We sell cleaning machines to warehouse operators, airports and contract cleaners. They need a ride-on floor scrubber that washes and dries large hard floors, either with a driver or by itself along a taught route. Night crews are short-handed, and the floors are littered with grit, splinters and strapping that nobody has time to sweep first. The machine must take up this litter in the same pass and leave the floor dry enough to walk on, in bends too.

People will be nearby when it runs alone. It must see obstacles ahead and to both sides, and anyone in front or behind must be able to stop it. Cleaners empty, rinse and refill it every shift, and change worn floor-contact parts on site.

It works indoors, wet, with ordinary detergents. Customers already own 36 V, 40 A wall chargers for flooded lead-acid batteries, with a two-pole 175 A plug; the machine must use them. We expect to sell 500 a year.

| Target or limit | Value |
|---|---|
| Scrub path | 910 mm |
| Supply | 36 V |
| Run time on one charge | 4 h |
| Clean water carried | 190 L, with room for as much dirty water |
| Rider on the seat | 1,000 N |
| Length, width, height | at most 2,250 x 1,200 x 1,650 mm |
| Mass with batteries, tanks empty | at most 900 kg |
| U-turn between racks | within 2.5 m |
| Speed when ridden | at least 8 km/h |
| Short ramps, fully loaded | 6% |
| Clearance under rigid parts in transport | at least 30 mm |
| Rider's pull on the steering wheel | 500 N |
| Person leaning on the rear, 600 mm up | 500 N |
| Water protection | IPX3 |
| Safety standards | IEC 60335-2-72, IEC 63327 |

# The design

**What the floor and the load ask**

The machine weighs about 785 kg, the water 190 kg and the rider 102 kg, so 1,077 kg or 10.6 kN rolls. I design for 5.3 kN on the front wheel and 3.7 kN on either rear one, since the clean water sits to one side. On a 6% ramp with 2% rolling resistance the thrust is 0.08 x 10.6 kN = 850 N.

**1. Turning inside a 2.5 m aisle**

One front wheel both drives and steers, 90° each way; two rear wheels roll free. At full lock the machine turns about the middle of its rear axle. The front guard's corner sweeps 1,627 mm and the squeegee's tip 577 mm, together 2.2 m. A four-wheeler of the same wheelbase with 45° of mean lock would need about 3.8 m.

- **Drive:** a bought 1.2 kW motor wheel with a 310 mm tyre. The ramp needs 850 N x 0.155 m = 132 N m. The unit gives 75 N m continuously and 220 N m at peak, so ramps must be short.
- **Steering:** turning the tyre on the spot takes roughly 0.6 x 5,300 N x 0.1 m / 4 = 80 N m. A 20 N m gearmotor through a 12:48 chain gives just that, with twice as much at peak. It can be back-driven, so the rider steers the same column.
- **Pivot:** two 40 mm bore bearings, 72 mm between centres. Welded stops catch the fork just past 90° and spare the motor cable.

**2. A flat deck under a tonne**

The deck is 6.35 mm steel plate on two 50 x 100 x 4 mm rails. A load of 9.8 kN spread over the 1,120 mm wheelbase bends it with 1,370 N m. Flat plate alone would see about 240 MPa, past the yield of S235; the rails bring it to 24 MPa. They stand 240 mm apart, so the steering chain runs between them.

Frame plates are laser-cut, folded where needed, then welded. At 500 a year this needs no press tools, and holes come with the blank. Stub axles, fork and pivot shaft are S355. A stub sees 3,700 N x 38 mm on 25 mm diameter, 92 MPa before side load. A slide at 0.6 grip adds 0.6 x 155 mm to the arm and makes it 316 MPa, too near the yield of 335 MPa for bar over 40 mm. The sharp shoulder needs a radius, and a fatigue sum must show whether 25 mm is enough.

**3. Washing and sweeping in one pass**

Disc brushes push grit ahead of them. Two counter-rotating cylinders, 205 mm in diameter on centres 220 mm apart, throw it up and back over a ramp into a tray.

- Each brush has a 750 W, 2,000 rpm motor and an 18:72 belt: 500 rpm and 14 N m.
- The drives sit at opposite ends, so each brush has a free end where it slides out.
- Parallel links keep the head level through 80 mm of lift and 15 mm of dip for wear. The 2,200 N actuator on a 100 mm crank still lifts about 1,040 N at the top, against an estimated 740 N of head.

**4. Drying in bends**

The squeegee is 1,070 mm wide, 80 mm beyond the brushes at each side. It trails on two 240 mm links that swing 28°, which carries it 113 mm sideways, and a spring recentres it. A fixed squeegee would leave a wet crescent in tight bends. At full lock even this one leaves a wet ring about 0.16 m wide (blade tip at 675 mm, outer spray hole at 839 mm), so turns made while scrubbing must be wider. The squeegee trails the spray bar by 1.1 m, so the water must be off and the head up that far before any turn beyond a lock still to be set by floor test. On a taught route the scrub controller must do this; when ridden, the driver must, and the controller at that lock at the latest. Two curved rubber blades form a suction chamber, and notches in the front one let water in. Its top plate, walls and bands are stainless.

**5. Tanks under suction**

Clean and dirty water sit side by side behind and beside the seat. The fan's 0.16 bar on the recovery tank's front wall, about 0.6 x 0.87 m, makes 8 kN. That wall is 9 mm thick with three ribs 30 mm deep; two more stiffen the seam wall. Neither wall is shown to hold: bending, buckling and creep of the ribbed HDPE must be worked out before release. The solution tank has 10 mm walls.

Tanks, lids and body covers are rotationally moulded HDPE. The process makes closed hollow shapes from simple moulds, which suits 500 a year. It asks for even walls and generous radii, and brass inserts go in afterwards. Welded sheet would put seams under water.

**6. Energy from the chargers already there**

The chargers settle the chemistry: six 6 V, 360 Ah flooded batteries under the hinged seat. The rider's 1,000 N passes through two 40 x 9.53 mm steel bearers, at about 60 MPa beside the seat bolts.

**7. Driving with nobody aboard**

Two lidars and a pair of front cameras look ahead; a depth camera in each console wing looks sideways. Stop buttons on the console and at the rear lie in series with the key and the main contactor's coil. Either one cuts the drives and drops the wheel brake while the computer stays alive.

**Bought parts**

Motor wheel, steering and brush motors, actuators, fan, pump, electrolysis module, batteries, bearings, belts, chain, brushes, hoses, seat, sensors, traction controller and navigation computer.

**Cables and hoses**

- The main runs follow the deck's underside and pass grommets into the battery bay.
- Free loops serve the fork, head, both lift actuators, seat and recovery lid.
- The 38 mm bore suction hose hangs in a loop, so the squeegee can swing and lift.

**Order of assembly**

1. Weld and paint the frame.
2. Fit rear wheels, pivot, motor wheel, column and chain.
3. Fit control box, computer, sensors and power parts.
4. Fit tanks, batteries, floor, nose, wings, bands, lids and seat.
5. Hang the squeegee linkage, then its carrier and blades.
6. Pin the finished scrub head to its links and slide in the tray.
7. Fit the remaining hoses and the rear guard.

**Service on site**

- Tray: one knob, then out to the left.
- Brush: remove the side skirt and idler plate, then pull.
- Squeegee: pull off its hose, ease two clamps and slide it off rearward; unscrew the bands to change its blades.
- Tanks: drain hoses at the rear, and lids that open 76°.

**Check against the brief**

The changes asked for in this text aren't in the model below yet. Those to pins, steering shaft, stub axles, fork, rear guard, brush load, scrubbing speed and tight turns hold up its release.

- Scrub path 910 mm and 36 V supply: met.
- Existing chargers: met. 288 Ah at 40 A takes 7.2 h, plus the finishing charge.
- Run time 4 h: to be tested. The pack's 360 Ah hold for a 20 h discharge; over 4 h it gives about 290 Ah, and 80% of that allows at most 58 A on average. Everything at rated load draws over 100 A, and would miss it. Without the brushes' 42 A the rest still draws over 60 A, so the controller must ease both their down load and the scrubbing speed to stay within 58 A, at a clear cost in scrubbing and in floor covered.
- Water: to be tested. I estimate 206 L to the solution tank's lip and about 200 L at the recovery float.
- Rider: met in the steel bearers, at about 60 MPa; the plastic seat base under them is to be tested.
- Size: met, about 2,030 x 1,070 x 1,475 mm.
- Mass: met at 785 kg; the thick tank walls may bring it to about 800 kg.
- U-turn: met, 2.2 m, or about 2.3 m with the squeegee swung out.
- Speed: met, 9 km/h.
- Ramp: met on peak torque, for short climbs only; the tyre's grip, at least 850 N / 5.3 kN = 0.16, is to be tested wet.
- Clearance: missed on a worn tyre; under load, to be tested. It is 33 mm under the fork on a new, unloaded tyre, and squash and wear may use up the 3 mm to spare. With the 4 mm tread gone it is 29 mm, so the fork's foot must be cut flat 8 mm higher. One rubber wheel flap hangs to 22 mm.
- Steering-wheel pull: to be tested. The dash bracket sees under 40 MPa, but the plastic nose and the set screw that keeps the shaft from pulling out are unproven. A locked dog-point screw, seated in a hole drilled in the shaft, must replace that set screw.
- Leaning on the rear: met, about 140 MPa in the right axle plate, which holds the guard's only latch pin.
- IPX3, detergents on the painted scrub head and both safety standards: to be tested.
- Litter and dry floor: to be tested, also with strapping, which may wind round the brushes.
- Obstacles: the sensors' view and the stopping distance are to be tested.
- Stop from in front or behind: met, each button lies within 0.4 m of its end and 1.5 m of the floor.

**Two more faults still open**

- The suction hose's loop reaches about 40 mm behind the guard brackets, so it can touch a wall first in reverse. Brackets and hoop must move back past the loop; the length limit leaves 220 mm for it.
- The actuators' pins are overhung. At the 3,300 N peak each sees 33 N m at its shoulder, and relies on being tightened hard against its seat. This needs a load test. A broken one drops the head or squeegee, perhaps on a hand, so a second plate must hold each pin's free end.

design.py (build123d, millimetres) builds the pieces and their assembly, and ends with product, the parts list, where each made piece names the folder of its shop programs. Part 1 of 5:

FILE: design.py
"""Autonomous ride-on floor scrubber, 36 V, with a 910 mm cylindrical scrub head.

x points to the driver's right, y forward, z up; the origin lies on the floor under the middle of the rear axle."""
import math
from bisect import bisect
from functools import cache, partial

from build123d import *


X, Y, Z = Vector(1, 0, 0), Vector(0, 1, 0), Vector(0, 0, 1)
SIDES = (1, -1)  # right, left


def mirrored(half):
    """A whole outline from the corners of its right half."""
    return list(half) + [(-c[0], *c[1:]) for c in reversed(half)]


def box_corners(u0, u1, v0, v1, r=0):
    return [(u0, v0, r), (u1, v0, r), (u1, v1, r), (u0, v1, r)]


# ---------------------------------------------------------------- stock and main levels

GAUGE_16, GAUGE_11, GAUGE_10, PLATE_5, PLATE_6, PLATE_10, PLATE_13 = 1.52, 3.04, 3.42, 4.76, 6.35, 9.53, 12.7
DECK, FLOOR_SPACER, SEAT_LEVEL = 415, 80, 830
FLOOR = DECK + FLOOR_SPACER + PLATE_5
UNDER_DECK = DECK - PLATE_6
DECK_HALF, DECK_REAR, DECK_FRONT, FLANGE_FOOT = 425, -175, 1410, 367
WHEELBASE, TYRE_R, TYRE_WIDTH, TRACK = 1120, 155, 100, 880

# ---------------------------------------------------------------- body mouldings
# An outline is a list of corners (u, v, radius); rows are (level, outline).

TANK_WALLS, COVER_WALL, LID_WALL = {1: 9, -1: 10}, 6, 5  # recovery and solution tank, covers, lids
LID_TILT, RAKE = 9, 20
SEAM, LID_SEAM = -116, -160  # between the two tanks and between their lids
TANK_TOP = Plane(origin=(0, 205, 1280), x_dir=(1, 0, 0), z_dir=(0, -math.sin(math.radians(LID_TILT)), math.cos(math.radians(LID_TILT))))  # origin on its front edge
TANK_FRONT = Plane(origin=TANK_TOP.origin, x_dir=(-1, 0, 0), z_dir=TANK_TOP.y_dir)
# level, rear face, rear corner, side
TANK_ROWS = [(200, -268, 418, 462), (415, -292, 444, 479), (620, -303, 462, 493), (820, -299, 468, 499), (1070, -288, 464, 496), (1340, -256, 450, 485)]
SCOOP_ROWS = [(440, -322, 472, 494), (700, -311, 456, 487), (870, -285, 452, 482), (1030, -266, 446, 478), (1160, -250, 440, 474)]
# level, rear face, rear corner, how far forward its flank runs out
STEP_ROWS = [(480, 250, 466, 985), (610, 115, 464, 860), (745, -20, 460, 745), (870, -130, 452, 660), (955, -212, 444, 560), (1022, -264, 440, 380), (1068, -290, 468, 300), (1140, -330, 512, 170)]
STEP_WALL = 0.97  # share of the wall's thickness over the step
WING_TANK_INNER = -345
WING_TANK_TOP = [(262, 1289, 220), (600, 1150, 1100), (930, 900, 500), (1110, 665, 150), (1600, 650, 0)]
TANK_RIB_R, TANK_RIB_DEPTH = 36, 30
FRONT_RIBS, FRONT_RIB_END = (690, 890, 1160), 415  # levels and right end, in the recovery tank's front wall
SEAM_RIBS, SEAM_RIB_END = (690, 890), -165  # levels and rear end, in its wall along the seam
FENDER_REAR, FENDER_TOP, FENDER_INNER = 1262, 675, 332
NICHE_SIDE, NICHE_TOP, NICHE_BACK = 104, 742, -236
SUMP_FOOT, SUMP_FRONT, SUMP_INNER, SUMP_OUTER = 240, -194, 130, 206
HOSE_R, DRAIN_X = 25, 272
POCKET_LEVEL, POCKET_Y, POCKET_R = 925, -338, 128
SUCTION_RUN = [(0, -302, 620), (0, -296, 760), (0, -283, 900), (0, -272, 1030), (8, -271, 1080), (45, -273, 1120), (100, -272, 1134), (210, -258, 1133), (290, -240, 1130), (332, -236, 1130)]
DRAIN_RUN = [(-297, 410), (-290, 510), (-281, 630), (-270, 760), (-258, 870)]  # y, z
DRAIN_LOOP = [(243, -311, 300), (257, -322, 338), (DRAIN_X, -302, 420)]
LID_GAP, LID_THICK, LID_CROWN, LID_SPHERE = 6, 102, 114, 2500
LID_PLANE = TANK_TOP.offset(LID_GAP)
DASH = Plane(origin=(0, 1100, 1168), x_dir=(1, 0, 0), z_dir=(0, -math.sin(math.radians(RAKE)), math.cos(math.radians(RAKE))))
NECK = 152
NOSE_ROWS = [(DECK, [(115, 1215, 60), (325, 1315, 40), (325, 1478, 70), (150, 1548, 200)]),
             (700, [(115, 1212, 60), (319, 1303, 40), (319, 1474, 70), (150, 1548, 200)]),
             (880, [(115, 1188, 60), (310, 1262, 40), (310, 1452, 70), (147, 1526, 200)]),
             (985, [(112, 1150, 60), (292, 1220, 40), (292, 1430, 65), (136, 1502, 180)]),
             (1140, [(88, 1100, 50), (155, 1130, 36), (155, 1424, 40), (76, 1456, 100)]),
             (1330, [(88, 1092, 50), (155, 1122, 36), (155, 1366, 40), (76, 1398, 100)])]
# x, rear and front end on the dash, underside at the rear and at the front
WING_ROWS = [(NECK, 100, 335, 1146, 1150), (285, 45, 312, 1046, 1042), (400, 4, 272, 1070, 1072), (516, -8, 212, 1102, 1136)]
BAND_TOP, SILL_TOP, BAND_SEAM = 413, 498, 342
REAR_BAND_ROWS = [(170, [(322, -228, 20), (452, -196, 120), (490, 60, 900), (491, BAND_SEAM - 2, 20), (DECK_HALF, BAND_SEAM - 2, 20), (DECK_HALF, -10, 200), (385, -148, 60), (322, -186, 20)]),
                  (430, [(322, -268, 20), (458, -232, 130), (494, 60, 900), (495, BAND_SEAM - 2, 20), (DECK_HALF, BAND_SEAM - 2, 20), (DECK_HALF, -10, 200), (385, -148, 60), (322, -186, 20)])]
REAR_BAND_FOOT = [(-400, 190, 0), (-166, 190, 22), (-112, 326, 150), (112, 326, 120), (165, 312, 80), (500, 312, 0)]
SIDE_BAND_PLAN = [(DECK_HALF, BAND_SEAM + 2, 20), (495, BAND_SEAM + 2, 20), (495, 1345, 150), (FENDER_INNER, 1484, 20), (FENDER_INNER, 1408, 20), (DECK_HALF, 1320, 40)]
SIDE_BAND_FOOT = [(200, 312, 0), (395, 312, 50), (465, 371, 70), (610, 371, 150), (900, 278, 200), (1600, 278, 0)]
SILL_LINE = [(1600, BAND_TOP, 0), (1250, BAND_TOP, 30), (1190, SILL_TOP, 50), (200, SILL_TOP, 0)]
CHIN_ROWS = [(205, [(328, DECK_FRONT, 22), (328, 1468, 30), (150, 1522, 200)]), (BAND_TOP, [(328, DECK_FRONT, 22), (328, 1482, 30), (150, 1548, 200)])]
BAY_WALL = (850, 892)
POST_FACE = 404  # inner face of the battery bay's side plate
SIDE_PANEL = [(352, FLOOR, 20), (848, FLOOR, 20), (848, SEAT_LEVEL, 22), (446, SEAT_LEVEL, 22), (470, 552, 30), (352, 552, 20)]
SEAT_BASE = (WING_TANK_INNER + 5, DECK_HALF + 20, 315, BAY_WALL[1], SEAT_LEVEL + 52)
HOUSING_X, HOUSING_TOP = 40, 1432
HOUSING_ROWS = [(1310, box_corners(HOUSING_X - 130, HOUSING_X + 130, -128, 150, 50)), (HOUSING_TOP, box_corners(HOUSING_X - 116, HOUSING_X + 116, -112, 122, 50))]


# ---------------------------------------------------------------- frame

RAIL_X, RAIL_SECTION, RAIL_SPAN = 145, (50, 100, 4), (-170, 1390)
RAIL_INNER, RAIL_OUTER = RAIL_X - RAIL_SECTION[0] / 2, RAIL_X + RAIL_SECTION[0] / 2
FLANGE_SPAN, FLANGE_BOLT_Z, BEND_6, BEND_5 = (40, 1300), 380, 8, 6
AXLE_TUBE = (50.8, 6.35, 385)  # outside, wall, half length
REAR_BAND_BOLTS, SIDE_BAND_BOLTS, GUARD_BOLTS, ROLLER_BOLTS = (90, 290), (385, 820), (1100, 1170), (1250, 1280)
CHIN_BOLTS, LIDAR_BOLTS = (-240, 240), (-35, 35)
DECK_BOLTS = {"Recovery tank-1": [(60, -110), (260, -110), (60, 280), (280, 280)], "Solution tank-1": [(-230, -110), (-250, 295), (-385, 720), (-385, 1215)],
              "Bay wall-1": [(-280, 871), (0, 871), (350, 871)], "Nose-1": mirrored([(255, 1325), (255, 1372)]), "Fender-1": [(362, 1296), (362, 1334)]}
NOSE_SLOT, BAY_HOLES, BULKHEAD_HOLES = (196, 1342), [(330, 695), (330, 765), (330, 815), (378, 815)], [(x, 800) for x in (140, 205, 280)]
SLOT_SIZE, WAY_D = (44, 76, 10), 36  # cable ways through deck and bulkhead
CHARGE_PLUG, CHARGE_HOLES = (-60, 800), 28.6  # SB175 connector: place on the bulkhead, spacing of its screws
OUTLET = (-215, 110)
FLOOR_POSTS, FLOOR_HALF = mirrored([(145, 950), (85, 1190)]), (WING_TANK_INNER + 5, 409)
BULKHEAD_Y, GUSSET_Y = 345, 40
PANEL_SCREWS = [(610, 770), (610, 590), (510, 680)]
HOOP_X, HOOP_Y, HOOP_TOP, HOOP_TUBE, HOOP_BEND = 355, -374, 600, (32, 2), 70
HOOP_PIVOT, HOOP_LATCH, HOOP_FOOT, HOOP_FOLD = 345, 375, 300, 109
CHEEK_GAP, CHEEK_FOOT = 34, 150
AXLE_PLATE_X, CHEEK_FACE = HOOP_X - CHEEK_GAP / 2 - PLATE_10, HOOP_X + CHEEK_GAP / 2 + PLATE_5
CHEEK_BACK, REFLECTOR = HOOP_Y - HOOP_TUBE[0] / 2 - 2 - PLATE_5, (HOOP_X - 2, 175)
GUARD_PLAN, GUARD_LEVELS = [(515, 1060), (515, 1385), (335, 1592)], (40, 140)
CORNER_ROLLER = (478, 1265, 258)

# ---------------------------------------------------------------- running gear and steering

WHEEL_SEAT = (402, 467)  # outer faces of a rear wheel's two bearings
FORK_TOP, FORK_LEG, FORK_BEND = 334.7, 62, 28
PIVOT_LEVELS, PIVOT_FLANGE = (366, 456), (150, 12, 62.5)  # housing; flange diameter, thickness, bolt radius
CHAIN_PITCH, CHAIN_ROLLER, CHAIN_LINKS, BIG_TEETH, SMALL_TEETH = 12.7, 8.51, 60, 48, 12  # ISO 606 08B
SLACK_LINKS, CHAIN_EASE = CHAIN_LINKS - (BIG_TEETH + SMALL_TEETH) / 2, 0.4  # the ease gives the chain 6 of slack
COLUMN_Y = WHEELBASE - CHAIN_EASE + CHAIN_PITCH / 4 * (SLACK_LINKS + math.sqrt(SLACK_LINKS ** 2 - 2 * ((BIG_TEETH - SMALL_TEETH) / math.pi) ** 2))
SPROCKET_Z, SPROCKET_BOLTS, STOP_R, STOP_SLEEVE = FORK_TOP + 12, mirrored([(24, -38), (24, 38)]), 81, 24
MOTOR_BOLT_R, MOTOR_GLAND, STOP_PLACE = 100, (125, 85), (0, WHEELBASE + 14, 370)
COLUMN_D, JOINT_Z, SHELVES, BEARING_BOLT = 20, 820, (545, 730), 35.5
COLUMN_LENGTH = JOINT_Z - 22 - SPROCKET_Z
COLUMN_PINS = (SPROCKET_Z + 20, SHELVES[0] + 54, JOINT_Z - 36)
UPPER_AXIS = Plane(origin=(0, COLUMN_Y, JOINT_Z), x_dir=(1, 0, 0), z_dir=DASH.z_dir)
DASH_RISE = (DASH.origin - UPPER_AXIS.origin).dot(DASH.z_dir)
UPPER_SHAFT, SHAFT_FLAT = (22, 456), (2, 34)  # ends above the joint; depth and length of the flat
STEERING_WHEEL_D, WHEEL_HUB_Z = 380, 424
PEDESTAL = (105, 1255, 1377, 1205)  # half width, rear edge, front face, top
DASH_BRACKET, DASH_BOLTS = (60, 70), mirrored([(50, 0)])  # width and depth of the bracket that ties the nose to the pedestal, and its bolts
MOTOR_CABLE = (1330, 650)
SENSOR_BRIDGE = (75, 95, 477)  # half span, screws, top
PEDALS = mirrored([(200, 1130)])
PEDAL_CABLE = 64  # inboard of a pedal
FLOOR_GROMMETS = [((x - math.copysign(PEDAL_CABLE, x), y, FLOOR), Z) for x, y in PEDALS]
PEDESTAL_GROMMETS = [((-PEDESTAL[0], *MOTOR_CABLE), -X)]

# ---------------------------------------------------------------- scrub head

HEAD_Y, BRUSH_OFFSET, BRUSH_R, SCRUB_PATH = 525, 110, 102.5, 910
HOOD_HALF, HOOD_ROOM = 460, 112
HOOD_TOP = BRUSH_R + HOOD_ROOM + GAUGE_10
SIDE_FACE = HOOD_HALF + PLATE_6
MOTOR_Z, MOTOR_BOLTS, HOUSING_BOLTS, COVER_BOLTS = 231.5, 30, 37, (74, (45, 215, 310))
BELT_X, BELT_WIDTH, BELT_PITCH, PULLEY_TEETH, BELT_SET = 473, 15, 5, (18, 72), 4  # belt 575-5MGT; the motor's slots tension it
SPINDLE_D, HUB_BORE, HUB_SEAT, HUB_FLATS, SPINDLE_BEARINGS = 20, 25, (381.5, 411.5), 60, (412, 448)
IDLER_SCREWS = [(-234, 160), (-192, 206)]
LINK_X, LINK_LENGTH, CRANK = 254.53, 200, 100
HEAD_LIFT, HEAD_DIP = 80, 15  # above the floor; below it, for down load and brush wear
HEAD_PIN_Y, HEAD_PINS = 790, (110, 205)
LINK_ANGLE = math.degrees(math.asin(HEAD_LIFT / 2 / LINK_LENGTH))
LINK_RUN = LINK_LENGTH * math.cos(math.radians(LINK_ANGLE))
FRAME_PIN_Y, FRAME_PINS = HEAD_PIN_Y + LINK_RUN, tuple(z + HEAD_LIFT / 2 for z in HEAD_PINS)
BUSH_FLANGE, BUSH_SEAT, SHOULDER_D = 2, 14, 12
PIN_FACE = LINK_X - 0.23  # of hangers and ears: the links' end play
LINK_FACE = LINK_X + BUSH_FLANGE + PLATE_10
ACTUATOR_LENGTH, ACTUATOR_EYE, ROD_SPACER = 260, 19.5, 5
HEAD_EYE_FACE = LINK_FACE + ROD_SPACER
HEAD_ROD_PIN = (FRAME_PIN_Y, FRAME_PINS[1] + CRANK)
HEAD_CASE_PIN = (FRAME_PIN_Y - ACTUATOR_LENGTH, FRAME_PINS[1] + CRANK)
YOKE_TUBE = (38, 3, 60)  # outside, wall, distance from the head's pin
TRAY_HOUSING = (172, 30, 232, 320)  # rear face, foot, front of its ledge and of its roof
TRAY_SECTION, TRAY_END, TRAY_KNOB = (176, 256, 104), 452, (277, 172)  # rear, front, rim; the tray draws out to the left
DEBRIS_RAMP = [(311, 140), (250, 110)]
SKIRT_SPACER, SKIRT_LEVELS, SKIRT_POSTS, SKIRT_SCREWS, SKIRT_SCREW_Z = 35, (36, 112), [(-245, 85), (245, 85)], (-190, 0, 190), 66
SKIRT_X, SKIRT_HALF = SIDE_FACE + SKIRT_SPACER, 264
SPRAY_BAR = (16, 1.5, 400, 62)  # outside, wall, half length, level

# ---------------------------------------------------------------- rear squeegee

SQUEEGEE_WIDTH, BLADE_Y, BLADE_R, BLADE_TOP, REAR_BLADE, FRONT_BLADE = 1070, -350, 1135, 78, 4, 3
FRONT_WALL_Y, TOP_FRONT_R, BLADE_NOTCH = -283, 1535, (10, 14)
FRONT_WALL_R, FRONT_HALF = 2900, 445  # the front wall's ends meet the rear wall and close the suction chamber
WALL_LEVELS, BAND_LEVELS, WALL_HALF, BAND_SCREW_Z = (34, 76), (38, 75), 497, 56
REAR_SCREWS, FRONT_SCREWS, LATCH_ANGLE = (-23, -8, 8), (-8, -3, 3, 8), 23  # degrees along the arcs
SQUEEGEE_TOP = WALL_LEVELS[1] + PLATE_5
CARRIER_TOP = SQUEEGEE_TOP + PLATE_10
PORT, PORT_TUBE = (0, -313), (40, 1.5, 45)
TIP_ROLLER, CLAMPS, CLAMP_FOOT, CLAMP_LEAN = (467, -226), mirrored([(140, -305)]), 18, 12
CASTERS, CASTER_R, CASTER_TRAIL, CASTER_KNOB = [(155, -178), (-155, -178)], 27, 18, 138
SWING_X, SWING_PINS, SWING = 70, (100, -140), 28
SWING_SEAT, SWING_PIN_D = 18, 16  # the swing links' pins carry the raised squeegee's overhang
ROCKER_PIVOT, ROCKER_CRANK, ROCKER_LIFT, ROCKER_DIP = (112, 150), 120, 9, 1.5  # the dip lays the blades over by 12
ROCKER_FACE = RAIL_INNER - 2 * PLATE_10 - BUSH_FLANGE
SQUEEGEE_EYE_FACE = ROCKER_FACE - ROD_SPACER
SQUEEGEE_ROD_PIN = (ROCKER_PIVOT[0], ROCKER_PIVOT[1] + ROCKER_CRANK)
SQUEEGEE_CASE_PIN = (ROCKER_PIVOT[0] - math.sqrt(ACTUATOR_LENGTH ** 2 - 40 ** 2), SQUEEGEE_ROD_PIN[1] + 40)
SPRING_Z, SPRING_ENDS, SPRING_POSTS, SPRING_WIRE, SPRING_D = 200, (-142, -4), (-205, 64), 2, 12
SUCTION_LOOP = [(2, -322, 166), (9, -350, 186), (21, -379, 176), (42, -402, 146), (78, -415, 131), (110, -412, 157), (115, -395, 208), (92, -364, 270), (50, -332, 350), (15, -315, 470), (2, -305, 600)]
HOSE_JOINT = (0, -299.5, 700)
RIB_PITCH = 10

# ---------------------------------------------------------------- batteries, electrics and fittings

BATTERY = (178, 296, 366)  # BCI group 902
BATTERY_TRAY = [(-337, 352, 14), (402, 352, 14), (402, 668, 14), (280, 668, 14), (280, 847, 14), (-337, 847, 14)]
TRAY_DEPTH, TRAY_WALL = 55, 2.5
BATTERY_ROWS = ([(-237 + 180 * k, 508) for k in range(4)], [(-178, 747), (120, 747)])
BOX_CENTRE, BOX_SIZE, BOARD_SIZE = 563, (196, 236, 50 + GAUGE_16), (150, 190, 1.6)
BOARD_HOLES, BOX_POSTS = mirrored([(68, -88), (62, 0), (68, 88)]), mirrored([(88, -108), (88, 108)])
COMPUTER_Z, SENSOR_LEVELS, SENSOR_SCREW = 795, (975, 1092, 1176), 88
CONSOLE_OPENING = [(228, 118, 14), (335, 78, 40), (432, 58, 14), (432, 196, 14), (335, 246, 40), (228, 262, 14)]
CONSOLE_SCREWS = [(220, 116), (440, 52), (440, 198), (220, 266)]
STOP_BUTTON, KEY_SWITCH, KEYPAD, SCREEN = (398, 160), (400, 95), (292, 170), (-325, 162)
WING_BOLTS = [(1275, 1184), (1345, 1184), (1335, 1220)]
HINGE_OPEN, HINGE_KNUCKLE, HINGE_FIXED_HOLES, HINGE_MOVING_HOLES = 76, 10, [(0, -38), (0, -72)], [(-11, 28), (11, 28)]
RECOVERY_HINGES, SOLUTION_HINGES, SEAT_HINGES = (370, -50), (-245,), (280, -200)
CATCHES, CATCH_LEVEL, CATCH_REACH = (138, -290), 1183, 52
SEAT_BOLTS, SEAT_BEARER = mirrored([(262, 430), (262, 760)]), (40, 330, 878)  # width and ends of a bearer
FAN = (HOUSING_X, -190)  # on the lid's plane
FAN_EXHAUST = [(SEAM, -90 - 60 * k) for k in range(6)]  # in the lid's underside, outside the seal
TANK_VENT = (-175, -220)  # under the solution lid
FLOATS = [(-180, -180), (230, -780)]  # on the tanks' front: 200 L, just under the inlet, and nearly empty
LID_CABLE = (-200, 46)  # on the tank's front plane
FAN_SCREW_R, BEACON, REAR_STOP = 70, (HOUSING_X - 10, 52), (HOUSING_X + 20, -68)
HOUSING_SCREWS = [(HOUSING_X + u, v) for u in (-78, 78) for v in (-250, -108)]
INLET, INLET_SPIGOT, INLET_THREAD = (356, -236, 1130), (44, 46), (40, 18)  # diameters and lengths
TANK_MOUTHS = {1: box_corners(-55, 405, -390, -55, 60), -1: box_corners(-425, -205, -385, -60, 50)}
CUFF_Y, CUFF_LEVELS, DRAIN_LEVEL = -261, (858, 900), 290
CAMERA_EYE, CAMERA_SCREWS, WING_CABLE = (1205, 1164), [(1142, 1145), (1260, 1180)], (1308, 1204)
FLOOR_CABLE, CHIN_CABLE = (0, NOSE_ROWS[0][1][0][1], 460), (200, 335)
FLAP_X, FLAP_SCREWS, FLAP_LEVELS = 484, (192, 222), (22, 130, 312)
PUMP, STRAINER, POWER_PARTS = (-290, 200), (-215, 215), ((758, 590), (700, 745), (795, 750))
MODULE = (-280, -165)  # electrolysis module, on the tank's front
CARTRIDGE = (446, 404, 552)
PRESS, BEARING_PRESS, SHAFT_PRESS, SQUEEZE = 0.08, 0.02, 0.012, 1.03  # interferences on the diameter; oversize of rubber seats
INSERTS = {8: (12, 20), 6: (9, 14), 5: (7.5, 12)}  # by thread: outside diameter, length


# ---------------------------------------------------------------- sketch and feature helpers

def spot(at, way=Z, x=None):
    """The place of a piece whose own z axis points along way."""
    return Plane(origin=at, x_dir=x, z_dir=way).location


def side_plane(x):
    """Sketch plane across the machine's width: u forward, v up."""
    return Plane.YZ.offset(x)


def front_plane(y):
    """Sketch plane seen from behind: u right, v up, its normal to the rear."""
    return Plane.XZ.offset(-y)


def polar(radius, angle, centre=(0, 0)):
    return centre[0] + radius * math.cos(math.radians(angle)), centre[1] + radius * math.sin(math.radians(angle))


def ring(radius, count, start=0, centre=(0, 0)):
    return [polar(radius, start + 360 * k / count, centre) for k in range(count)]


def outline(corners):
    """A closed wire through corners (u, v) or (u, v, radius)."""
    points, bends = [Vector(c[0], c[1]) for c in corners], []
    for k, (p, c) in enumerate(zip(points, corners)):
        r = c[2] if len(c) > 2 else 0
        a, b = (points[k - 1] - p).normalized(), (points[(k + 1) % len(points)] - p).normalized()
        half = math.radians(a.get_angle(b)) / 2
        bends.append((p + a * (r / math.tan(half)), p + (a + b).normalized() * (r / math.sin(half) - r), p + b * (r / math.tan(half))) if r else (p,))
    edges = []
    for this, following in zip(bends, bends[1:] + bends[:1]):
        if len(this) > 1:
            edges.append(Edge.make_three_point_arc(*this))
        if (following[0] - this[-1]).length > 1e-6:
            edges.append(Edge.make_line(this[-1], following[0]))
    return Wire(edges)


def shape(corners, plane=Plane.XY):
    """The face inside an outline, with the plane's normal."""
    return plane * Face(outline(corners if turning(corners) > 0 else corners[::-1]))


def turning(corners):
    return math.copysign(1, sum(a[0] * b[1] - b[0] * a[1] for a, b in zip(corners, [*corners[1:], corners[0]])))


def normals(corners):
    """The inward normal of the side that follows each corner."""
    return [Z.cross(Vector(b[0] - a[0], b[1] - a[1]).normalized()) * turning(corners) for a, b in zip(corners, [*corners[1:], corners[0]])]


def inset(corners, by, shifts=None):
    """The outline moved inward; shifts gives, for each corner, how far the side before and the side after it move."""
    inward, moved = normals(corners), []
    for k, (u, v, r) in enumerate(corners):
        a, b, (p, q) = inward[k - 1], inward[k], shifts[k] if shifts else (by, by)
        cross = a.X * b.Y - a.Y * b.X
        moved.append((u + (p * b.Y - q * a.Y) / cross, v + (q * a.X - p * b.X) / cross, r and r - by * math.copysign(1, cross) * turning(corners)))
    return moved


def between(rows, level):
    """The outline at a level, on smooth curves through the rows that never overshoot them."""
    k = min(max(bisect([row[0] for row in rows], level) - 1, 0), len(rows) - 2)
    flat = [[size for corner in corners for size in corner] for _, corners in rows]
    rates = [[(q - p) / (rows[i + 1][0] - rows[i][0]) for p, q in zip(flat[i], flat[i + 1])] for i in range(len(rows) - 1)]
    slopes = [rates[0], *([2 * p * q / (p + q) if p * q > 0 else 0 for p, q in zip(a, b)] for a, b in zip(rates, rates[1:])), rates[-1]]
    step = rows[k + 1][0] - rows[k][0]
    t = (level - rows[k][0]) / step
    sizes = [(1 + 2 * t) * (1 - t) ** 2 * a + t * (1 - t) ** 2 * step * p + t * t * (3 - 2 * t) * b + t * t * (t - 1) * step * q
             for a, b, p, q in zip(flat[k], flat[k + 1], slopes[k], slopes[k + 1])]
    return [tuple(sizes[i:i + 3]) for i in range(0, len(sizes), 3)]


def crown(corners, k):
    """The middle of a corner's arc, the way inward from the corner to it, and how far that is for each mm of radius."""
    at = Vector(corners[k][:2])
    a, b = ((Vector(corners[i % len(corners)][:2]) - at).normalized() for i in (k - 1, k + 1))
    way, rise = (a + b).normalized(), 1 / math.sin(math.radians(a.get_angle(b)) / 2) - 1
    return at + way * rise * corners[k][2], way, rise


def lining(rows, level, wall):
    """The outline of the room at a level: a wall's thickness from the outside, however that leans."""
    here = between(rows, level)
    near = [(between(rows, level + rise), run) for run, rise in (polar(wall, angle) for angle in range(-84, 85, 6))]
    reach = lambda point, way: max((point(corners) - point(here)).dot(way) + run for corners, run in near)
    inward = normals(here)
    moved = inset(here, wall, [[reach(lambda corners: Vector(corners[k][:2]), inward[side]) for side in (k - 1, k)] for k in range(len(here))])
    for k, (u, v, r) in enumerate(moved):
        (outer, way, rise), inner = crown(here, k), crown(moved, k)[0]
        if r and rise > 0.03:
            sign = math.copysign(1, way.dot(inward[k]))
            moved[k] = (u, v, r + (sign * reach(lambda corners: crown(corners, k)[0], way * sign) - (inner - outer).dot(way)) / rise)
    return moved


def lofted(rows, wall=0, plane=Plane.XY, sections=9):
    """A smooth solid through rows (level, corners); with a wall, the room inside it."""
    low, high, count = rows[0][0] + wall, rows[-1][0] - wall, sections if len(rows) > 2 else 2
    levels = [low + (high - low) * k / (count - 1) for k in range(count)]
    return Solid.make_loft([plane.offset(z) * outline(lining(rows, z, wall) if wall else between(rows, z)) for z in levels], ruled=count == 2)


def prism(corners, low, high, wall=0, plane=Plane.XY):
    """An outline drawn from low to high along the plane's normal; with a wall, the room inside it."""
    return Solid.extrude(shape(inset(corners, wall), plane.offset(low + wall)), plane.z_dir * (high - low - 2 * wall))


def creases(body, least=25):
    """The edges at which two faces meet at more than that angle."""
    faces = {}
    for face in body.faces():
        for edge in face.edges():
            faces.setdefault(edge, []).append(face)
    return [edge for edge, pair in faces.items() if len(pair) == 2 and pair[0].normal_at(edge @ 0.5).get_angle(pair[1].normal_at(edge @ 0.5)) > least]


def eased(body, radius, least=25):
    """The body with all its sharp edges rounded."""
    body = body.solid()
    return body.fillet(radius, creases(body, least))


def bores(holes):
    """Drills holes (mouth, way in, diameter, depth) in the part being built."""
    add([Solid.make_cylinder(d / 2, depth, Plane(origin=at, z_dir=way)) for at, way, d, depth in holes], mode=Mode.SUBTRACT)


def windows(openings):
    """Routs openings (plane, corners, depth) in the part being built."""
    for plane, corners, depth in openings:
        extrude(shape(corners, plane), -depth, mode=Mode.SUBTRACT)


def through(places, d, wall, clear=2):
    """Holes through one wall of a moulding, at places (point on its face, outward normal)."""
    return [(Vector(at) + Vector(out) * clear, -Vector(out), d, wall + 2 * clear) for at, out in places]


def punch(d, points):
    """Round holes in the sketch being drawn."""
    with Locations(*points):
        Circle(d / 2, mode=Mode.SUBTRACT)


def strip(path, thickness, radius):
    """The section of a bent sheet: path is one of its faces, and the metal lies to the left of it."""
    points = [Vector(p) for p in path]
    lefts = [Z.cross((b - a).normalized()) for a, b in zip(points, points[1:])]
    near, far = [], []
    for p, a, b in zip(points, lefts[:1] + lefts, lefts + lefts[-1:]):
        q, turn = p + (a + b) * (thickness / (1 + a.dot(b))), a.cross(b).Z
        near.append((p.X, p.Y, 0 if abs(turn) < 1e-9 else radius + thickness * (turn > 0)))
        far.append((q.X, q.Y, 0 if abs(turn) < 1e-9 else radius + thickness * (turn < 0)))
    return near + far[::-1]


def rod(d, start, way, length):
    return Solid.make_cylinder(d / 2, length, Plane(origin=start, z_dir=way))


def block(x0, x1, y0, y1, z0, z1, r=0):
    return prism(box_corners(min(x0, x1), max(x0, x1), min(y0, y1), max(y0, y1), r), z0, z1)


def spin(profile):
    """Revolves a half section (radius, z) about z in the part being built."""
    revolve(shape(profile, Plane.XZ), Axis.Z)


def hexagon(flats, low, high):
    return prism([(*p, 0) for p in ring(flats / math.sqrt(3), 6)], low, high)


def belt_line(small, big, r_small, r_big):
    """The outline round two wheels."""
    axis = math.degrees(math.atan2(small[1] - big[1], small[0] - big[0]))
    open_by = math.degrees(math.acos((r_big - r_small) / math.dist(small, big)))
    a, b, c, d = (polar(r, axis + turn, centre) for r, turn, centre in ((r_small, -open_by, small), (r_small, open_by, small), (r_big, open_by, big), (r_big, -open_by, big)))
    return Wire([Edge.make_three_point_arc(a, polar(r_small, axis, small), b), Edge.make_line(b, c), Edge.make_three_point_arc(c, polar(r_big, axis + 180, big), d), Edge.make_line(d, a)])


def on_skin(body, start, way):
    """The point at which a line from start first meets a moulding, and the outward normal there."""
    return min(body.find_intersection_points(Axis(start, way)), key=lambda hit: (hit[0] - Vector(start)).length)


def facing(point, normal):
    """The plane that lies on a wall at a point, with its u axis level."""
    return Plane(origin=point, x_dir=Z.cross(normal), z_dir=normal)


def on(plane, points, lift=0):
    """Points of a plane as places (point, outward normal)."""
    return [(plane.from_local_coords((u, v, lift)), plane.z_dir) for u, v in points]


def lifted(places, lift):
    return [(Vector(at) + Vector(out) * lift, Vector(out)) for at, out in places]


# ---------------------------------------------------------------- bodies of the rotational mouldings
# Each gives the outside, or with a wall the room inside.

def beyond(plane, wall):
    """All that lies above a plane, and a wall's thickness under it."""
    return prism(box_corners(-2000, 2000, -2000, 2000), -wall, 1500, plane=plane)


def tank_front(z):
    return TANK_TOP.origin.Y + (TANK_TOP.origin.Z - z) * math.tan(math.radians(LID_TILT))


def tank_plan(side, rear, corner, flank, front, inner=4):
    """Seam, crown, rear corner and side of a tank, as far forward as front."""
    crown = (130, rear - 3, 900) if side > 0 else (-260, rear + 26, 900)
    return [(SEAM + side * inner, rear + 3, 24), crown, (side * corner, rear + 72, 140), (side * (flank - 4), 90, 900), (side * flank, front, 26)]


def scoop(side, wall):
    """The shallow relief under the step that sweeps round both rear corners."""
    relief = lofted([(z, tank_plan(side, *sizes, 520, inner=0) + [(SEAM, 520, 26)]) for z, *sizes in SCOOP_ROWS], wall)
    step = lofted([(z, mirrored([(130, rear - 3, 700), (corner, rear + 72, 135), (600, far, 60), (610, 1200, 20)])) for z, rear, corner, far in STEP_ROWS], STEP_WALL * wall, sections=33)
    return prism(box_corners(side * -200, side * 560, -400, 470), 520, 1115) - relief - step


def groove(points, wall):
    """The flared channel in which a hose lies."""
    path, r = Edge.make_spline([Vector(p) for p in points]), HOSE_R + 2
    profile = inset([(-r / math.cos(math.radians(48)), 0, r), (45, -77, 0), (45, 77, 0)], -wall)
    count = 2 * len(points) + 1
    places = [Plane(origin=path @ (k / (count - 1)), x_dir=-Y + (path % (k / (count - 1))) * (path % (k / (count - 1))).Y, z_dir=path % (k / (count - 1))) for k in range(count)]
    return Solid.make_loft([place * outline(profile) for place in places])


def drain_pocket(side, wall):
    run = [(side * DRAIN_X, y, z) for y, z in [(-305, 320), *DRAIN_RUN, (-252, POCKET_LEVEL)]]
    return [groove(run, wall), Solid.make_sphere(POCKET_R + wall, Plane(origin=(side * DRAIN_X, POCKET_Y, POCKET_LEVEL), z_dir=X))]


def underside(side, wall):
    """What a tank keeps above the deck, with the sump that hangs behind it."""
    inner = SUMP_INNER if side > 0 else 40
    sump = prism([(side * inner, SUMP_FOOT, 32), (side * SUMP_OUTER, SUMP_FOOT, 32), (side * (SUMP_OUTER + 40), 600, 0), (side * inner, 600, 0)], -SUMP_FRONT, 480, wall, Plane.XZ)
    sump = sump.fillet(24 - wall, sump.faces().sort_by(Axis.Y)[-1].edges().filter_by_position(Axis.Z, 0, 500))
    keep = (prism(box_corners(-700, 700, -600, 1700), DECK, 1500, wall) + sump).solid()
    keep = keep.fillet(11 + wall, [e for e in keep.edges() if abs(e.center().Z - DECK - wall) < 0.01 and abs(e.center().X) < 300 and -500 < e.center().Y < 0])
    if side > 0:
        niche = prism([(-400, 300, 0), (NICHE_SIDE, 300, 0), (NICHE_SIDE, NICHE_TOP, 40), (-400, NICHE_TOP, 0)], -NICHE_BACK, 700, -wall, Plane.XZ)
        niche = niche.fillet(10 + wall, [e for e in niche.faces().sort_by(Axis.Y)[-1].edges() if e.center().Z > 400 and e.center().X > -300])
        keep = (keep - (niche & prism(box_corners(-800, NICHE_SIDE + 10, -900, 0), DECK - 20, 900))).solid()
        keep = keep.fillet(14 - wall, [e for e in creases(keep) if abs(e.center().Z - DECK - wall) < 0.01 and -450 < e.center().X < 150 and -590 < e.center().Y < 0])
    return keep


def bead(centre, way, wall):
    """A ball-ended dent in a tank, from the ball's centre right out through a wall."""
    r, run = TANK_RIB_R + wall, 2 * DECK_HALF
    return Plane(origin=centre, x_dir=Z, z_dir=way) * turned([(0, -r), (r, -r, r), (r, run), (0, run)])


def ribbed(body, wall):
    """Half-round ribs stiffen the recovery tank's two flat walls against the fan's suction."""
    out = TANK_RIB_R - TANK_RIB_DEPTH
    body = eased(body - [bead((FRONT_RIB_END, tank_front(z) + out, z), -X, wall) for z in FRONT_RIBS], 13 - wall)
    return eased(body - [bead((SEAM + 4 - out, SEAM_RIB_END, z), Y, wall) for z in SEAM_RIBS], 13 - wall)


@cache
def recovery_body(wall=0):
    hull = lofted([(z, tank_plan(1, *sizes, tank_front(z)) + [(SEAM + 4, tank_front(z), 24)]) for z, *sizes in TANK_ROWS], wall)
    body = eased((hull & underside(1, wall)) - beyond(TANK_TOP, wall), 13 - wall)
    body = ribbed(body, wall) - scoop(1, wall)
    body -= groove([(0, -303, 500), *SUCTION_RUN, (440, -246, 1128)], wall)
    for cutter in drain_pocket(1, wall):
        body -= cutter
    return body.solid()


@cache
def solution_body(wall=0):
    rows = [(z, tank_plan(-1, rear, corner, flank, 500)[:4] + [(-flank, 1340, 150), (WING_TANK_INNER, 1478, 26), (WING_TANK_INNER, tank_front(z), 20), (SEAM - 4, tank_front(z), 24)])
            for z, rear, corner, flank in TANK_ROWS]
    rear_top = TANK_TOP.from_local_coords((0, -700))
    front_top = TANK_TOP.from_local_coords((0, 58))
    profile = prism([(rear_top.Y, rear_top.Z, 0), (front_top.Y, front_top.Z, WING_TANK_TOP[0][2]), *WING_TANK_TOP[1:], (1600, 100, 0), (rear_top.Y, 100, 0)], -700, 0, wall, Plane.YZ)
    body = eased(lofted(rows, wall) & underside(-1, wall) & profile, 17 - wall) - scoop(-1, wall)
    for cutter in drain_pocket(-1, wall) + [Solid.make_sphere(44 + wall, Plane(origin=(SEAM - 56, -320, NICHE_TOP - 20), z_dir=X))]:
        body -= cutter
    return body.solid()


@cache
def lid_body(side, wall=0):
    plan = [(130, -490, 800), (458, -415, 145), (490, -110, 900), (490, 0, 50)]
    dome = Solid.make_sphere(LID_SPHERE - wall, Plane(origin=(20, -190, LID_CROWN - LID_SPHERE), x_dir=-Z, z_dir=X))
    body = (prism(mirrored(plan), 0, 200, wall) & dome).solid()
    body = body.fillet(38 - wall, [e for e in creases(body) if e.center().Z > 20])
    body = eased(body - beyond(Plane(origin=(LID_SEAM + side * 2, 0, 0), z_dir=X * -side), wall), 11 - wall)
    return LID_PLANE * (body - beyond(Plane.XY.offset(LID_THICK), wall)).solid()


@cache
def housing_body(wall=0):
    return eased(lofted(HOUSING_ROWS, wall) - beyond(Plane(LID_PLANE.offset(LID_THICK).origin, z_dir=-LID_PLANE.z_dir), wall), 14 - wall)


@cache
def door_body(wall=0):
    face = prism([(-286, DECK - 24, 0), (NICHE_BACK, DECK - 24, 0), (NICHE_BACK, 800, 0), (-298, 800, 0), (-305, 610, 1500)], -200, 200, wall, Plane.YZ)
    front = prism([(SEAM + 4, 300, 0), (NICHE_SIDE - 6, 300, 0), (NICHE_SIDE - 6, NICHE_TOP - 6, 36), (SEAM + 4, NICHE_TOP - 6, 0)], 200, 400, wall, Plane.XZ)
    return (eased(face & front, 12 - wall) - groove([(0, -303, 340), (0, -304, 500), *SUCTION_RUN[:3]], wall)).solid()


@cache
def nose_body(wall=0):
    body = eased(lofted([(z, mirrored(half)) for z, half in NOSE_ROWS], wall, sections=25) - beyond(DASH, wall), 16 - wall)
    for side in SIDES:
        body -= prism([(side * NECK, 1146, 3), (side * 200, 1146, 0), (side * 200, 1400, 0), (side * NECK, 1400, 0)], -1500, -1000, -wall, Plane.XZ)
    return body.solid()


@cache
def wing_body(side, wall=0):
    on_dash = lambda v: tuple(DASH.from_local_coords((0, v)))[1:]
    rows = [(x, [(*on_dash(rear), 20), (on_dash(rear)[0] + 16, under_rear, 22), (on_dash(front)[0] - 10, under_front, 34), (*on_dash(front), 24)]) for x, rear, front, under_rear, under_front in WING_ROWS]
    body = eased(lofted(rows, wall, Plane.YZ, sections=13), 15 - wall)
    return body if side > 0 else body.mirror(Plane.YZ)


@cache
def rear_band_body(side, wall=0):
    body = eased(lofted(REAR_BAND_ROWS, wall) & prism(REAR_BAND_FOOT + [(500, BAND_TOP, 0), (-400, BAND_TOP, 0)], 200, 600, wall, Plane.YZ), 16 - wall)
    return body if side > 0 else body.mirror(Plane.YZ)


@cache
def side_band_body(side, wall=0):
    top = SILL_LINE if side > 0 else [(1600, BAND_TOP, 0), (200, BAND_TOP, 0)]
    body = eased(prism(SIDE_BAND_PLAN, 200, 600, wall) & prism(SIDE_BAND_FOOT + top, 200, 600, wall, Plane.YZ), 15 - wall)
    return body if side > 0 else body.mirror(Plane.YZ)


@cache
def chin_body(wall=0):
    return eased(lofted([(z, mirrored(half)) for z, half in CHIN_ROWS], wall), 15 - wall)


@cache
def fender_body(wall=0):
    rows = [(z, [(FENDER_INNER, FENDER_REAR + back, 30), (outer, FENDER_REAR + back, 36), (outer, 1350, 90), (FENDER_INNER, 1478, 28)]) for z, back, outer in ((DECK, 0, 462), (FENDER_TOP, 16, 450))]
    body = lofted(rows, wall)
    body = body.fillet(26 - wall, body.faces().sort_by(Axis.Z)[-1].edges())
    return eased(body, 12 - wall)


@cache
def side_panel_body(wall=0):
    return eased(prism(SIDE_PANEL, POST_FACE + PLATE_6, 486, wall, Plane.YZ), 12 - wall)


@cache
def bay_wall_body(wall=0):
    return eased(prism(box_corners(WING_TANK_INNER + 5, POST_FACE + 4, DECK, SEAT_LEVEL, 20), -BAY_WALL[1], -BAY_WALL[0], wall, Plane.XZ), 12 - wall)


@cache
def seat_base_body(wall=0):
    left, right, rear, front, top = SEAT_BASE
    body = eased(prism(box_corners(left, right, rear, front, 40), SEAT_LEVEL, top, wall), 14 - wall)
    for y in (620, 750):  # cup and tool wells
        body -= Solid.make_sphere(72 + wall, Plane(origin=(358, y, top + 54), z_dir=X))
    return body.solid()


# ---------------------------------------------------------------- where fittings sit on the mouldings
# A place is (point, outward normal).

def tank_body(side):
    return recovery_body() if side > 0 else solution_body()


def lid_hinge(x):
    return TANK_TOP.location * Pos(x, 0, LID_GAP / 2)


def seat_hinge(x):
    return Pos(x, BAY_WALL[1], SEAT_LEVEL)


def leaf_places(hinges, holes):
    return [place for hinge in hinges for place in on(Plane(hinge * Plane(origin=(0, 0, 0), x_dir=-X, z_dir=Y).location), holes)]


@cache
def catch_plane(side):
    return facing(*on_skin(tank_body(side), (CATCHES[side < 0], -500, CATCH_LEVEL), Y))


@cache
def keeper_plane(side):
    return facing(*on_skin(lid_body(side), catch_plane(side).from_local_coords((0, CATCH_REACH, 60)), -catch_plane(side).z_dir))


@cache
def sump_plane(side):
    return facing(*on_skin(tank_body(side), (side * 300, -236, DRAIN_LEVEL), X * -side))


@cache
def lamp_places():
    head = [on_skin(chin_body(), (side * 255, 1700, 345), -Y) for side in SIDES]
    turn = [on_skin(wing_body(side), (side * 350, 1600, 1195), -Y) for side in SIDES]
    rear = [on_skin(housing_body(), (HOUSING_X + u, -300, 1384), Y) for u in (-60, 0, 60)]
    return {"head": head, "turn": turn, "blue": [on_skin(nose_body(), (0, 1700, 485), -Y)], "rear": rear[::2], "sounder": rear[1:2]}


@cache
def strap_planes():
    return facing(*on_skin(wing_body(1), (474, 900, 1130), Y)), Plane(origin=TANK_FRONT.from_local_coords((-424, -185)), x_dir=-X, z_dir=TANK_FRONT.z_dir)


def clip_place(side):
    return Vector(side * DRAIN_X, POCKET_Y + POCKET_R, POCKET_LEVEL), -Y


def deck_places(host):
    return [(Vector(x, y, DECK), -Z) for x, y in DECK_BOLTS[host]]


def flange_places(side, stations):
    return [(Vector(side * DECK_HALF, y, FLANGE_BOLT_Z), X * -side) for y in stations]


def chin_places(stations):
    return [(Vector(x, DECK_FRONT, FLANGE_BOLT_Z), -Y) for x in stations]


def wing_places(side, points=WING_BOLTS):
    return [(Vector(side * NECK, y, z), X * side) for y, z in points]


def wing_tip_places(side, points):
    return [(Vector(side * WING_ROWS[-1][0], y, z), X * side) for y, z in points]


def console_places(side):
    return on(DASH, [(side * u, v) for u, v in CONSOLE_SCREWS])


def inward(places):
    return [(at, -out) for at, out in places]


DASH_BEARING = UPPER_AXIS.offset(DASH_RISE)
DASH_TIE = DASH.shift_origin(DASH.offset(-COVER_WALL - PLATE_6 / 2).intersect(Axis((0, COLUMN_Y, 0), Z)) + DASH.z_dir * (COVER_WALL + PLATE_6 / 2))  # over the column
DASH_PLACES = on(DASH_TIE, DASH_BOLTS)
BEARING_HOLES = [(BEARING_BOLT, 0), (-BEARING_BOLT, 0)]
DOOR_PLACES = [(Vector(0, NICHE_BACK, z), -Y) for z in (480, 650)]
MODULE_PLACES = on(TANK_FRONT, [(MODULE[0], MODULE[1] + v) for v in (-122, 122)])
SEAT_PLACES = [(Vector(x, y, SEAT_BASE[4]), Z) for x, y in SEAT_BOLTS]
PANEL_PLACES = [(Vector(POST_FACE + PLATE_6, y, z), X) for y, z in PANEL_SCREWS]
CARTRIDGE_PLACES = [(Vector(CARTRIDGE) + Y * v, Z) for v in (-26, 26)]
BEACON_PLACES = [(Vector(BEACON[0] + u, BEACON[1], HOUSING_TOP), Z) for u in (-46, 46)]
FLAP_SEATS = [(Vector(FLAP_X - 28, y, FLAP_LEVELS[2]), -Z) for y in FLAP_SCREWS]
FAN_PLACES = on(LID_PLANE, ring(FAN_SCREW_R, 3, 90, FAN), LID_WALL)
HOUSING_FEET = on(LID_PLANE, HOUSING_SCREWS, LID_THICK)
HOUSING_KEY_HOLES = [(at + out * ((HOUSING_TOP - at.Z) / out.Z), out) for at, out in HOUSING_FEET]
FLOAT_PLACES = on(TANK_FRONT, FLOATS)
CATCH_HOLES = [(-17, 0), (17, 0)]


@cache
def inserts():
    """The brass inserts of each moulding, by thread."""
    m8 = {host: deck_places(host) for host in DECK_BOLTS}
    m8["Nose-1"] += wing_places(1) + wing_places(-1) + on(DASH_BEARING, BEARING_HOLES)
    m8["Chin-1"], m8["Seat base-1"] = chin_places(CHIN_BOLTS + LIDAR_BOLTS), SEAT_PLACES
    for side, hand in zip(SIDES, ("Right", "Left")):
        m8[f"{hand} rear band-1"] = flange_places(side, REAR_BAND_BOLTS)
        m8[f"{hand} side band-1"] = flange_places(side, SIDE_BAND_BOLTS + GUARD_BOLTS + ROLLER_BOLTS)
    m6 = {"Bay wall-1": leaf_places(map(seat_hinge, SEAT_HINGES), HINGE_FIXED_HOLES), "Seat base-1": leaf_places(map(seat_hinge, SEAT_HINGES), HINGE_MOVING_HOLES)}
    for side, kind, stations in ((1, "Recovery", RECOVERY_HINGES), (-1, "Solution", SOLUTION_HINGES)):
        m6[f"{kind} tank-1"] = leaf_places(map(lid_hinge, stations), HINGE_FIXED_HOLES) + on(catch_plane(side), CATCH_HOLES) + [clip_place(side)]
        m6[f"{kind} lid-1"] = leaf_places(map(lid_hinge, stations), HINGE_MOVING_HOLES)
    m6["Recovery tank-1"] += DOOR_PLACES + MODULE_PLACES + on(strap_planes()[1], [(0, 0)])
    m5 = {"Beacon housing-1": BEACON_PLACES, "Side panel-1": CARTRIDGE_PLACES, "Right rear band-1": FLAP_SEATS}
    for side, hand, kind in ((1, "Right", "Recovery"), (-1, "Left", "Solution")):
        m5[f"{hand} wing-1"], m5[f"{kind} lid-1"] = console_places(side) + wing_tip_places(side, CAMERA_SCREWS), on(keeper_plane(side), [(0, 0)])
    m5["Right wing-1"] += on(strap_planes()[0], [(0, 0)])
    m5["Recovery lid-1"] += HOUSING_FEET + FAN_PLACES
    return {8: m8, 6: m6, 5: m5}


def limiters():
    """Steel sleeves that take the clamping force of screws through a moulding: (piece, places) by moulding."""
    return {"Right wing-1": ("Limiter 8x5", inward(wing_places(1))), "Left wing-1": ("Limiter 8x5", inward(wing_places(-1))), "Nose-1": ("Limiter 8x6", DASH_PLACES),
            "Side panel-1": ("Limiter 8x6", inward(PANEL_PLACES)), "Rear door-1": ("Limiter 6x5", inward(DOOR_PLACES)), "Beacon housing-1": ("Limiter 5x5", inward(HOUSING_FEET))}


# bore, outside, length; each is wider than its screw's head
LIMITERS = {"Limiter 8x5": (9, 16, LID_WALL), "Limiter 8x6": (9, 16, COVER_WALL), "Limiter 6x5": (6.6, 12, LID_WALL), "Limiter 5x5": (5.5, 11, LID_WALL)}


@cache
def moulding_holes(name):
    """All that is drilled in a moulding: (mouth, way in, diameter, depth)."""
    side = -1 if name.startswith(("Left", "Solution")) else 1
    wall, lamps = MOULDINGS[name][1], lamp_places
    drilled = lambda places, d, clear=2: through(places, d, wall, clear)
    from_outside = lambda at, out: (at - out * wall, -out) if (at, out) in FAN_PLACES else (at, out)
    holes = [hole for d, hosts in inserts().items() for hole in drilled([from_outside(*place) for place in hosts.get(name + "-1", [])], INSERTS[d][0])]
    if name + "-1" in limiters():
        piece, places = limiters()[name + "-1"]
        holes += drilled(places, LIMITERS[piece][1])
    if name.endswith("tank"):
        holes += drilled(on(sump_plane(side), [(0, 0)]), 30, 4) + drilled([FLOAT_PLACES[side < 0]], 16)
    if name == "Recovery tank":
        holes += drilled([((INLET[0], INLET[1] + 22, INLET[2]), -Y)], INLET_SPIGOT[0], 14)
    if name == "Solution tank":
        holes += drilled([((*OUTLET, DECK), -Z)], 22) + drilled(on(TANK_TOP, [TANK_VENT]), 5)
    if name == "Recovery lid":
        holes += drilled(inward(on(LID_PLANE, [FAN])), 50) + drilled(inward(on(LID_PLANE, FAN_EXHAUST)), 36) + drilled(on(TANK_FRONT, [LID_CABLE]), 24)
    if name == "Beacon housing":
        holes += drilled(HOUSING_KEY_HOLES, 14, 4) + drilled([((*BEACON, HOUSING_TOP), Z)], 12) + drilled([((*REAR_STOP, HOUSING_TOP), Z)], 22.5)
        holes += drilled(lamps()["rear"], 30) + drilled(lamps()["sounder"], 50)
    if name == "Rear door":
        holes += drilled([(at - Y * 42, -Y) for at, _ in DOOR_PLACES], 14, 7)
    if name == "Nose":
        holes += drilled(on(DASH_BEARING, [(0, 0)]), 24) + drilled(lamps()["blue"], 76) + drilled([(FLOOR_CABLE, -Y)], 24, 4)
        holes += drilled(wing_places(1, [WING_CABLE]) + wing_places(-1, [WING_CABLE]), 20)
    if name.endswith("wing"):
        holes += drilled(inward(wing_places(side, [WING_CABLE])), 20) + drilled(wing_tip_places(side, [CAMERA_EYE]), 40) + drilled([lamps()["turn"][side < 0]], 20)
    if name == "Chin":
        holes += drilled(lamps()["head"], 60, 4) + drilled([((x, DECK_FRONT, z), -Y) for x, z in mirrored([CHIN_CABLE])], 14)
    if name == "Side panel":
        holes += drilled([((486, y, z), X) for y, z in PANEL_SCREWS], 18)
    return holes


def round_corners(centre, d):
    return box_corners(centre[0] - d / 2, centre[0] + d / 2, centre[1] - d / 2, centre[1] + d / 2, d / 2)


def moulding_windows(name):
    """All that is routed out of a moulding: (plane clear of the wall, corners, depth)."""
    side = -1 if name.startswith(("Left", "Solution")) else 1
    if name.endswith("tank"):
        return [(TANK_TOP.offset(1), TANK_MOUTHS[side], TANK_WALLS[side] + 3)]
    if name.endswith("wing"):
        return [(DASH.offset(1), [(side * u, v, r) for u, v, r in CONSOLE_OPENING], LID_WALL + 3)]
    if name == "Recovery lid":
        return [(LID_PLANE.offset(LID_THICK + 1), round_corners(FAN, 170), LID_WALL + 3)]
    if name == "Beacon housing":
        return [(Plane(origin=LID_PLANE.offset(LID_THICK - 1).origin, x_dir=X, z_dir=-LID_PLANE.z_dir), round_corners((FAN[0], -FAN[1]), 170), LID_WALL + 3)]
    if name == "Nose":
        foot = mirrored([(112, -1244, 20), (220, -1296, 20), (220, -1466, 20), (130, -1498, 20)])
        face = Plane(origin=(0, 1540, 905), x_dir=-X, z_dir=(0, math.cos(math.radians(16)), math.sin(math.radians(16))))
        return [(Plane(origin=(0, 0, DECK - 1), x_dir=X, z_dir=-Z), foot, COVER_WALL + 3), (face, mirrored([(106, 0, 55), (106, 345, 16)]), 56)]
    return []

# name: body, wall
MOULDINGS = {"Recovery tank": (recovery_body, TANK_WALLS[1]), "Solution tank": (solution_body, TANK_WALLS[-1]),
             "Recovery lid": (partial(lid_body, 1), LID_WALL), "Solution lid": (partial(lid_body, -1), LID_WALL),
             "Beacon housing": (housing_body, LID_WALL), "Rear door": (door_body, LID_WALL), "Nose": (nose_body, COVER_WALL),
             "Right wing": (partial(wing_body, 1), LID_WALL), "Left wing": (partial(wing_body, -1), LID_WALL),
             "Right rear band": (partial(rear_band_body, 1), COVER_WALL), "Left rear band": (partial(rear_band_body, -1), COVER_WALL),
             "Right side band": (partial(side_band_body, 1), COVER_WALL), "Left side band": (partial(side_band_body, -1), COVER_WALL),
             "Chin": (chin_body, COVER_WALL), "Fender": (fender_body, COVER_WALL), "Side panel": (side_panel_body, COVER_WALL),
             "Bay wall": (bay_wall_body, COVER_WALL), "Seat base": (seat_base_body, COVER_WALL)}


def hollow_moulding(name):
    """A rotational moulding: its body, less the room inside, less its openings and holes."""
    body, wall = MOULDINGS[name]
    outside, room, holes = body(), body(wall), moulding_holes(name)
    with BuildPart() as moulding:
        add(outside)
        add(room, mode=Mode.SUBTRACT)
        windows(moulding_windows(name))
        bores(holes)
    return moulding.part


def make_recovery_tank():
    return hollow_moulding("Recovery tank")


def make_solution_tank():
    return hollow_moulding("Solution tank")


def make_recovery_lid():
    return hollow_moulding("Recovery lid")


def make_solution_lid():
    return hollow_moulding("Solution lid")


def make_beacon_housing():
    return hollow_moulding("Beacon housing")


def make_rear_door():
    return hollow_moulding("Rear door")


def make_nose():
    return hollow_moulding("Nose")


def make_right_wing():
    return hollow_moulding("Right wing")


def make_left_wing():
    return hollow_moulding("Left wing")


def make_right_rear_band():
    return hollow_moulding("Right rear band")


def make_left_rear_band():
    return hollow_moulding("Left rear band")


def make_right_side_band():
    return hollow_moulding("Right side band")


def make_left_side_band():
    return hollow_moulding("Left side band")


def make_chin():
    return hollow_moulding("Chin")


def make_fender():
    return hollow_moulding("Fender")


def make_side_panel():
    return hollow_moulding("Side panel")


def make_bay_wall():
    return hollow_moulding("Bay wall")


def make_seat_base():
    return hollow_moulding("Seat base")


# ---------------------------------------------------------------- frame weldment
# Holes of 4, 5, 6, 8, 10 and 12 in plate are tapped, and those of 14 and 18 reamed for a bush; cross holes of 6 take spring pins.

def pump_holes():
    return [(PUMP[0], PUMP[1] + v) for v in (-75, 75)] + [(STRAINER[0], STRAINER[1] + v) for v in (-48, 48)]


def make_deck():
    edge, nose_edge = DECK_HALF - 23, DECK_FRONT - 23
    flange = strip([(DECK_HALF, FLANGE_FOOT), (DECK_HALF, DECK), (edge, DECK)], PLATE_6, BEND_6)
    with BuildPart() as deck:
        with BuildSketch(Plane.XY.offset(UNDER_DECK)):
            add(shape(mirrored([(335, DECK_REAR, 10), (edge - 30, -135, 10), (edge, -30, 10), (edge, 1328, 10), (335, nose_edge, 10)])))
            punch(9, [point for points in DECK_BOLTS.values() for point in points])
            punch(101, [(0, WHEELBASE)])
            punch(11, ring(PIVOT_FLANGE[2], 4, 45, (0, WHEELBASE)))
            punch(26, [(0, COLUMN_Y)])
            punch(WAY_D, BAY_HOLES + [OUTLET])
            with Locations(*mirrored([NOSE_SLOT])):
                RectangleRounded(*SLOT_SIZE, mode=Mode.SUBTRACT)
            punch(8, [(u, COLUMN_Y) for u, _ in BEARING_HOLES] + FLOOR_POSTS)
            punch(6, pump_holes() + [(side * SENSOR_BRIDGE[1], WHEELBASE) for side in SIDES])
        extrude(amount=PLATE_6)
        for side in SIDES:
            extrude(shape([(side * u, v, r) for u, v, r in flange], front_plane(FLANGE_SPAN[1])), FLANGE_SPAN[1] - FLANGE_SPAN[0])
            bores(through(flange_places(side, REAR_BAND_BOLTS + SIDE_BAND_BOLTS + GUARD_BOLTS + ROLLER_BOLTS), 9, PLATE_6, 8))
        extrude(shape(strip([(DECK_FRONT, FLANGE_FOOT), (DECK_FRONT, DECK), (nose_edge, DECK)], PLATE_6, BEND_6), side_plane(-300)), 600)
        bores(through(chin_places(CHIN_BOLTS + LIDAR_BOLTS), 9, PLATE_6, 8))
    return deck.part


def make_rail():
    width, height, wall = RAIL_SECTION
    with BuildPart() as rail:
        with BuildSketch():
            RectangleRounded(width, height, 2 * wall)
            RectangleRounded(width - 2 * wall, height - 2 * wall, wall, mode=Mode.SUBTRACT)
        extrude(amount=RAIL_SPAN[1] - RAIL_SPAN[0])
    return rail.part


def tube(d, wall, length):
    with BuildPart() as piece:
        with BuildSketch():
            Circle(d / 2)
            Circle(d / 2 - wall, mode=Mode.SUBTRACT)
        extrude(amount=length)
    return piece.part


def make_axle_tube():
    return tube(AXLE_TUBE[0], AXLE_TUBE[1], 2 * AXLE_TUBE[2])


# Turned pieces: a profile is a list of (radius, z).
STUB_PLUG, STUB_SHOULDER, STUB_END, STUB_HOLE = (AXLE_TUBE[0] / 2 - AXLE_TUBE[1] - 0.1, -50), WHEEL_SEAT[0] - AXLE_TUBE[2], WHEEL_SEAT[1] - AXLE_TUBE[2] - 0.5, (21, 27)
STUB_PROFILE = [(STUB_PLUG[0] - 1, STUB_PLUG[1]), (STUB_PLUG[0], STUB_PLUG[1] + 1), (STUB_PLUG[0], 0), (22, 0), (22, 8), (16, 8), (16, STUB_SHOULDER), (12.5, STUB_SHOULDER), (12.5, STUB_END - 1), (11.5, STUB_END)]


def solid_of(profile):
    return [(0, profile[0][1]), *profile, (0, profile[-1][1])]


def make_stub_axle():
    with BuildPart() as stub:
        spin(solid_of(STUB_PROFILE))
        bores([((0, 0, STUB_END), -Z, d, depth) for d, depth in zip((10, 8.5), STUB_HOLE)])
    return stub.part
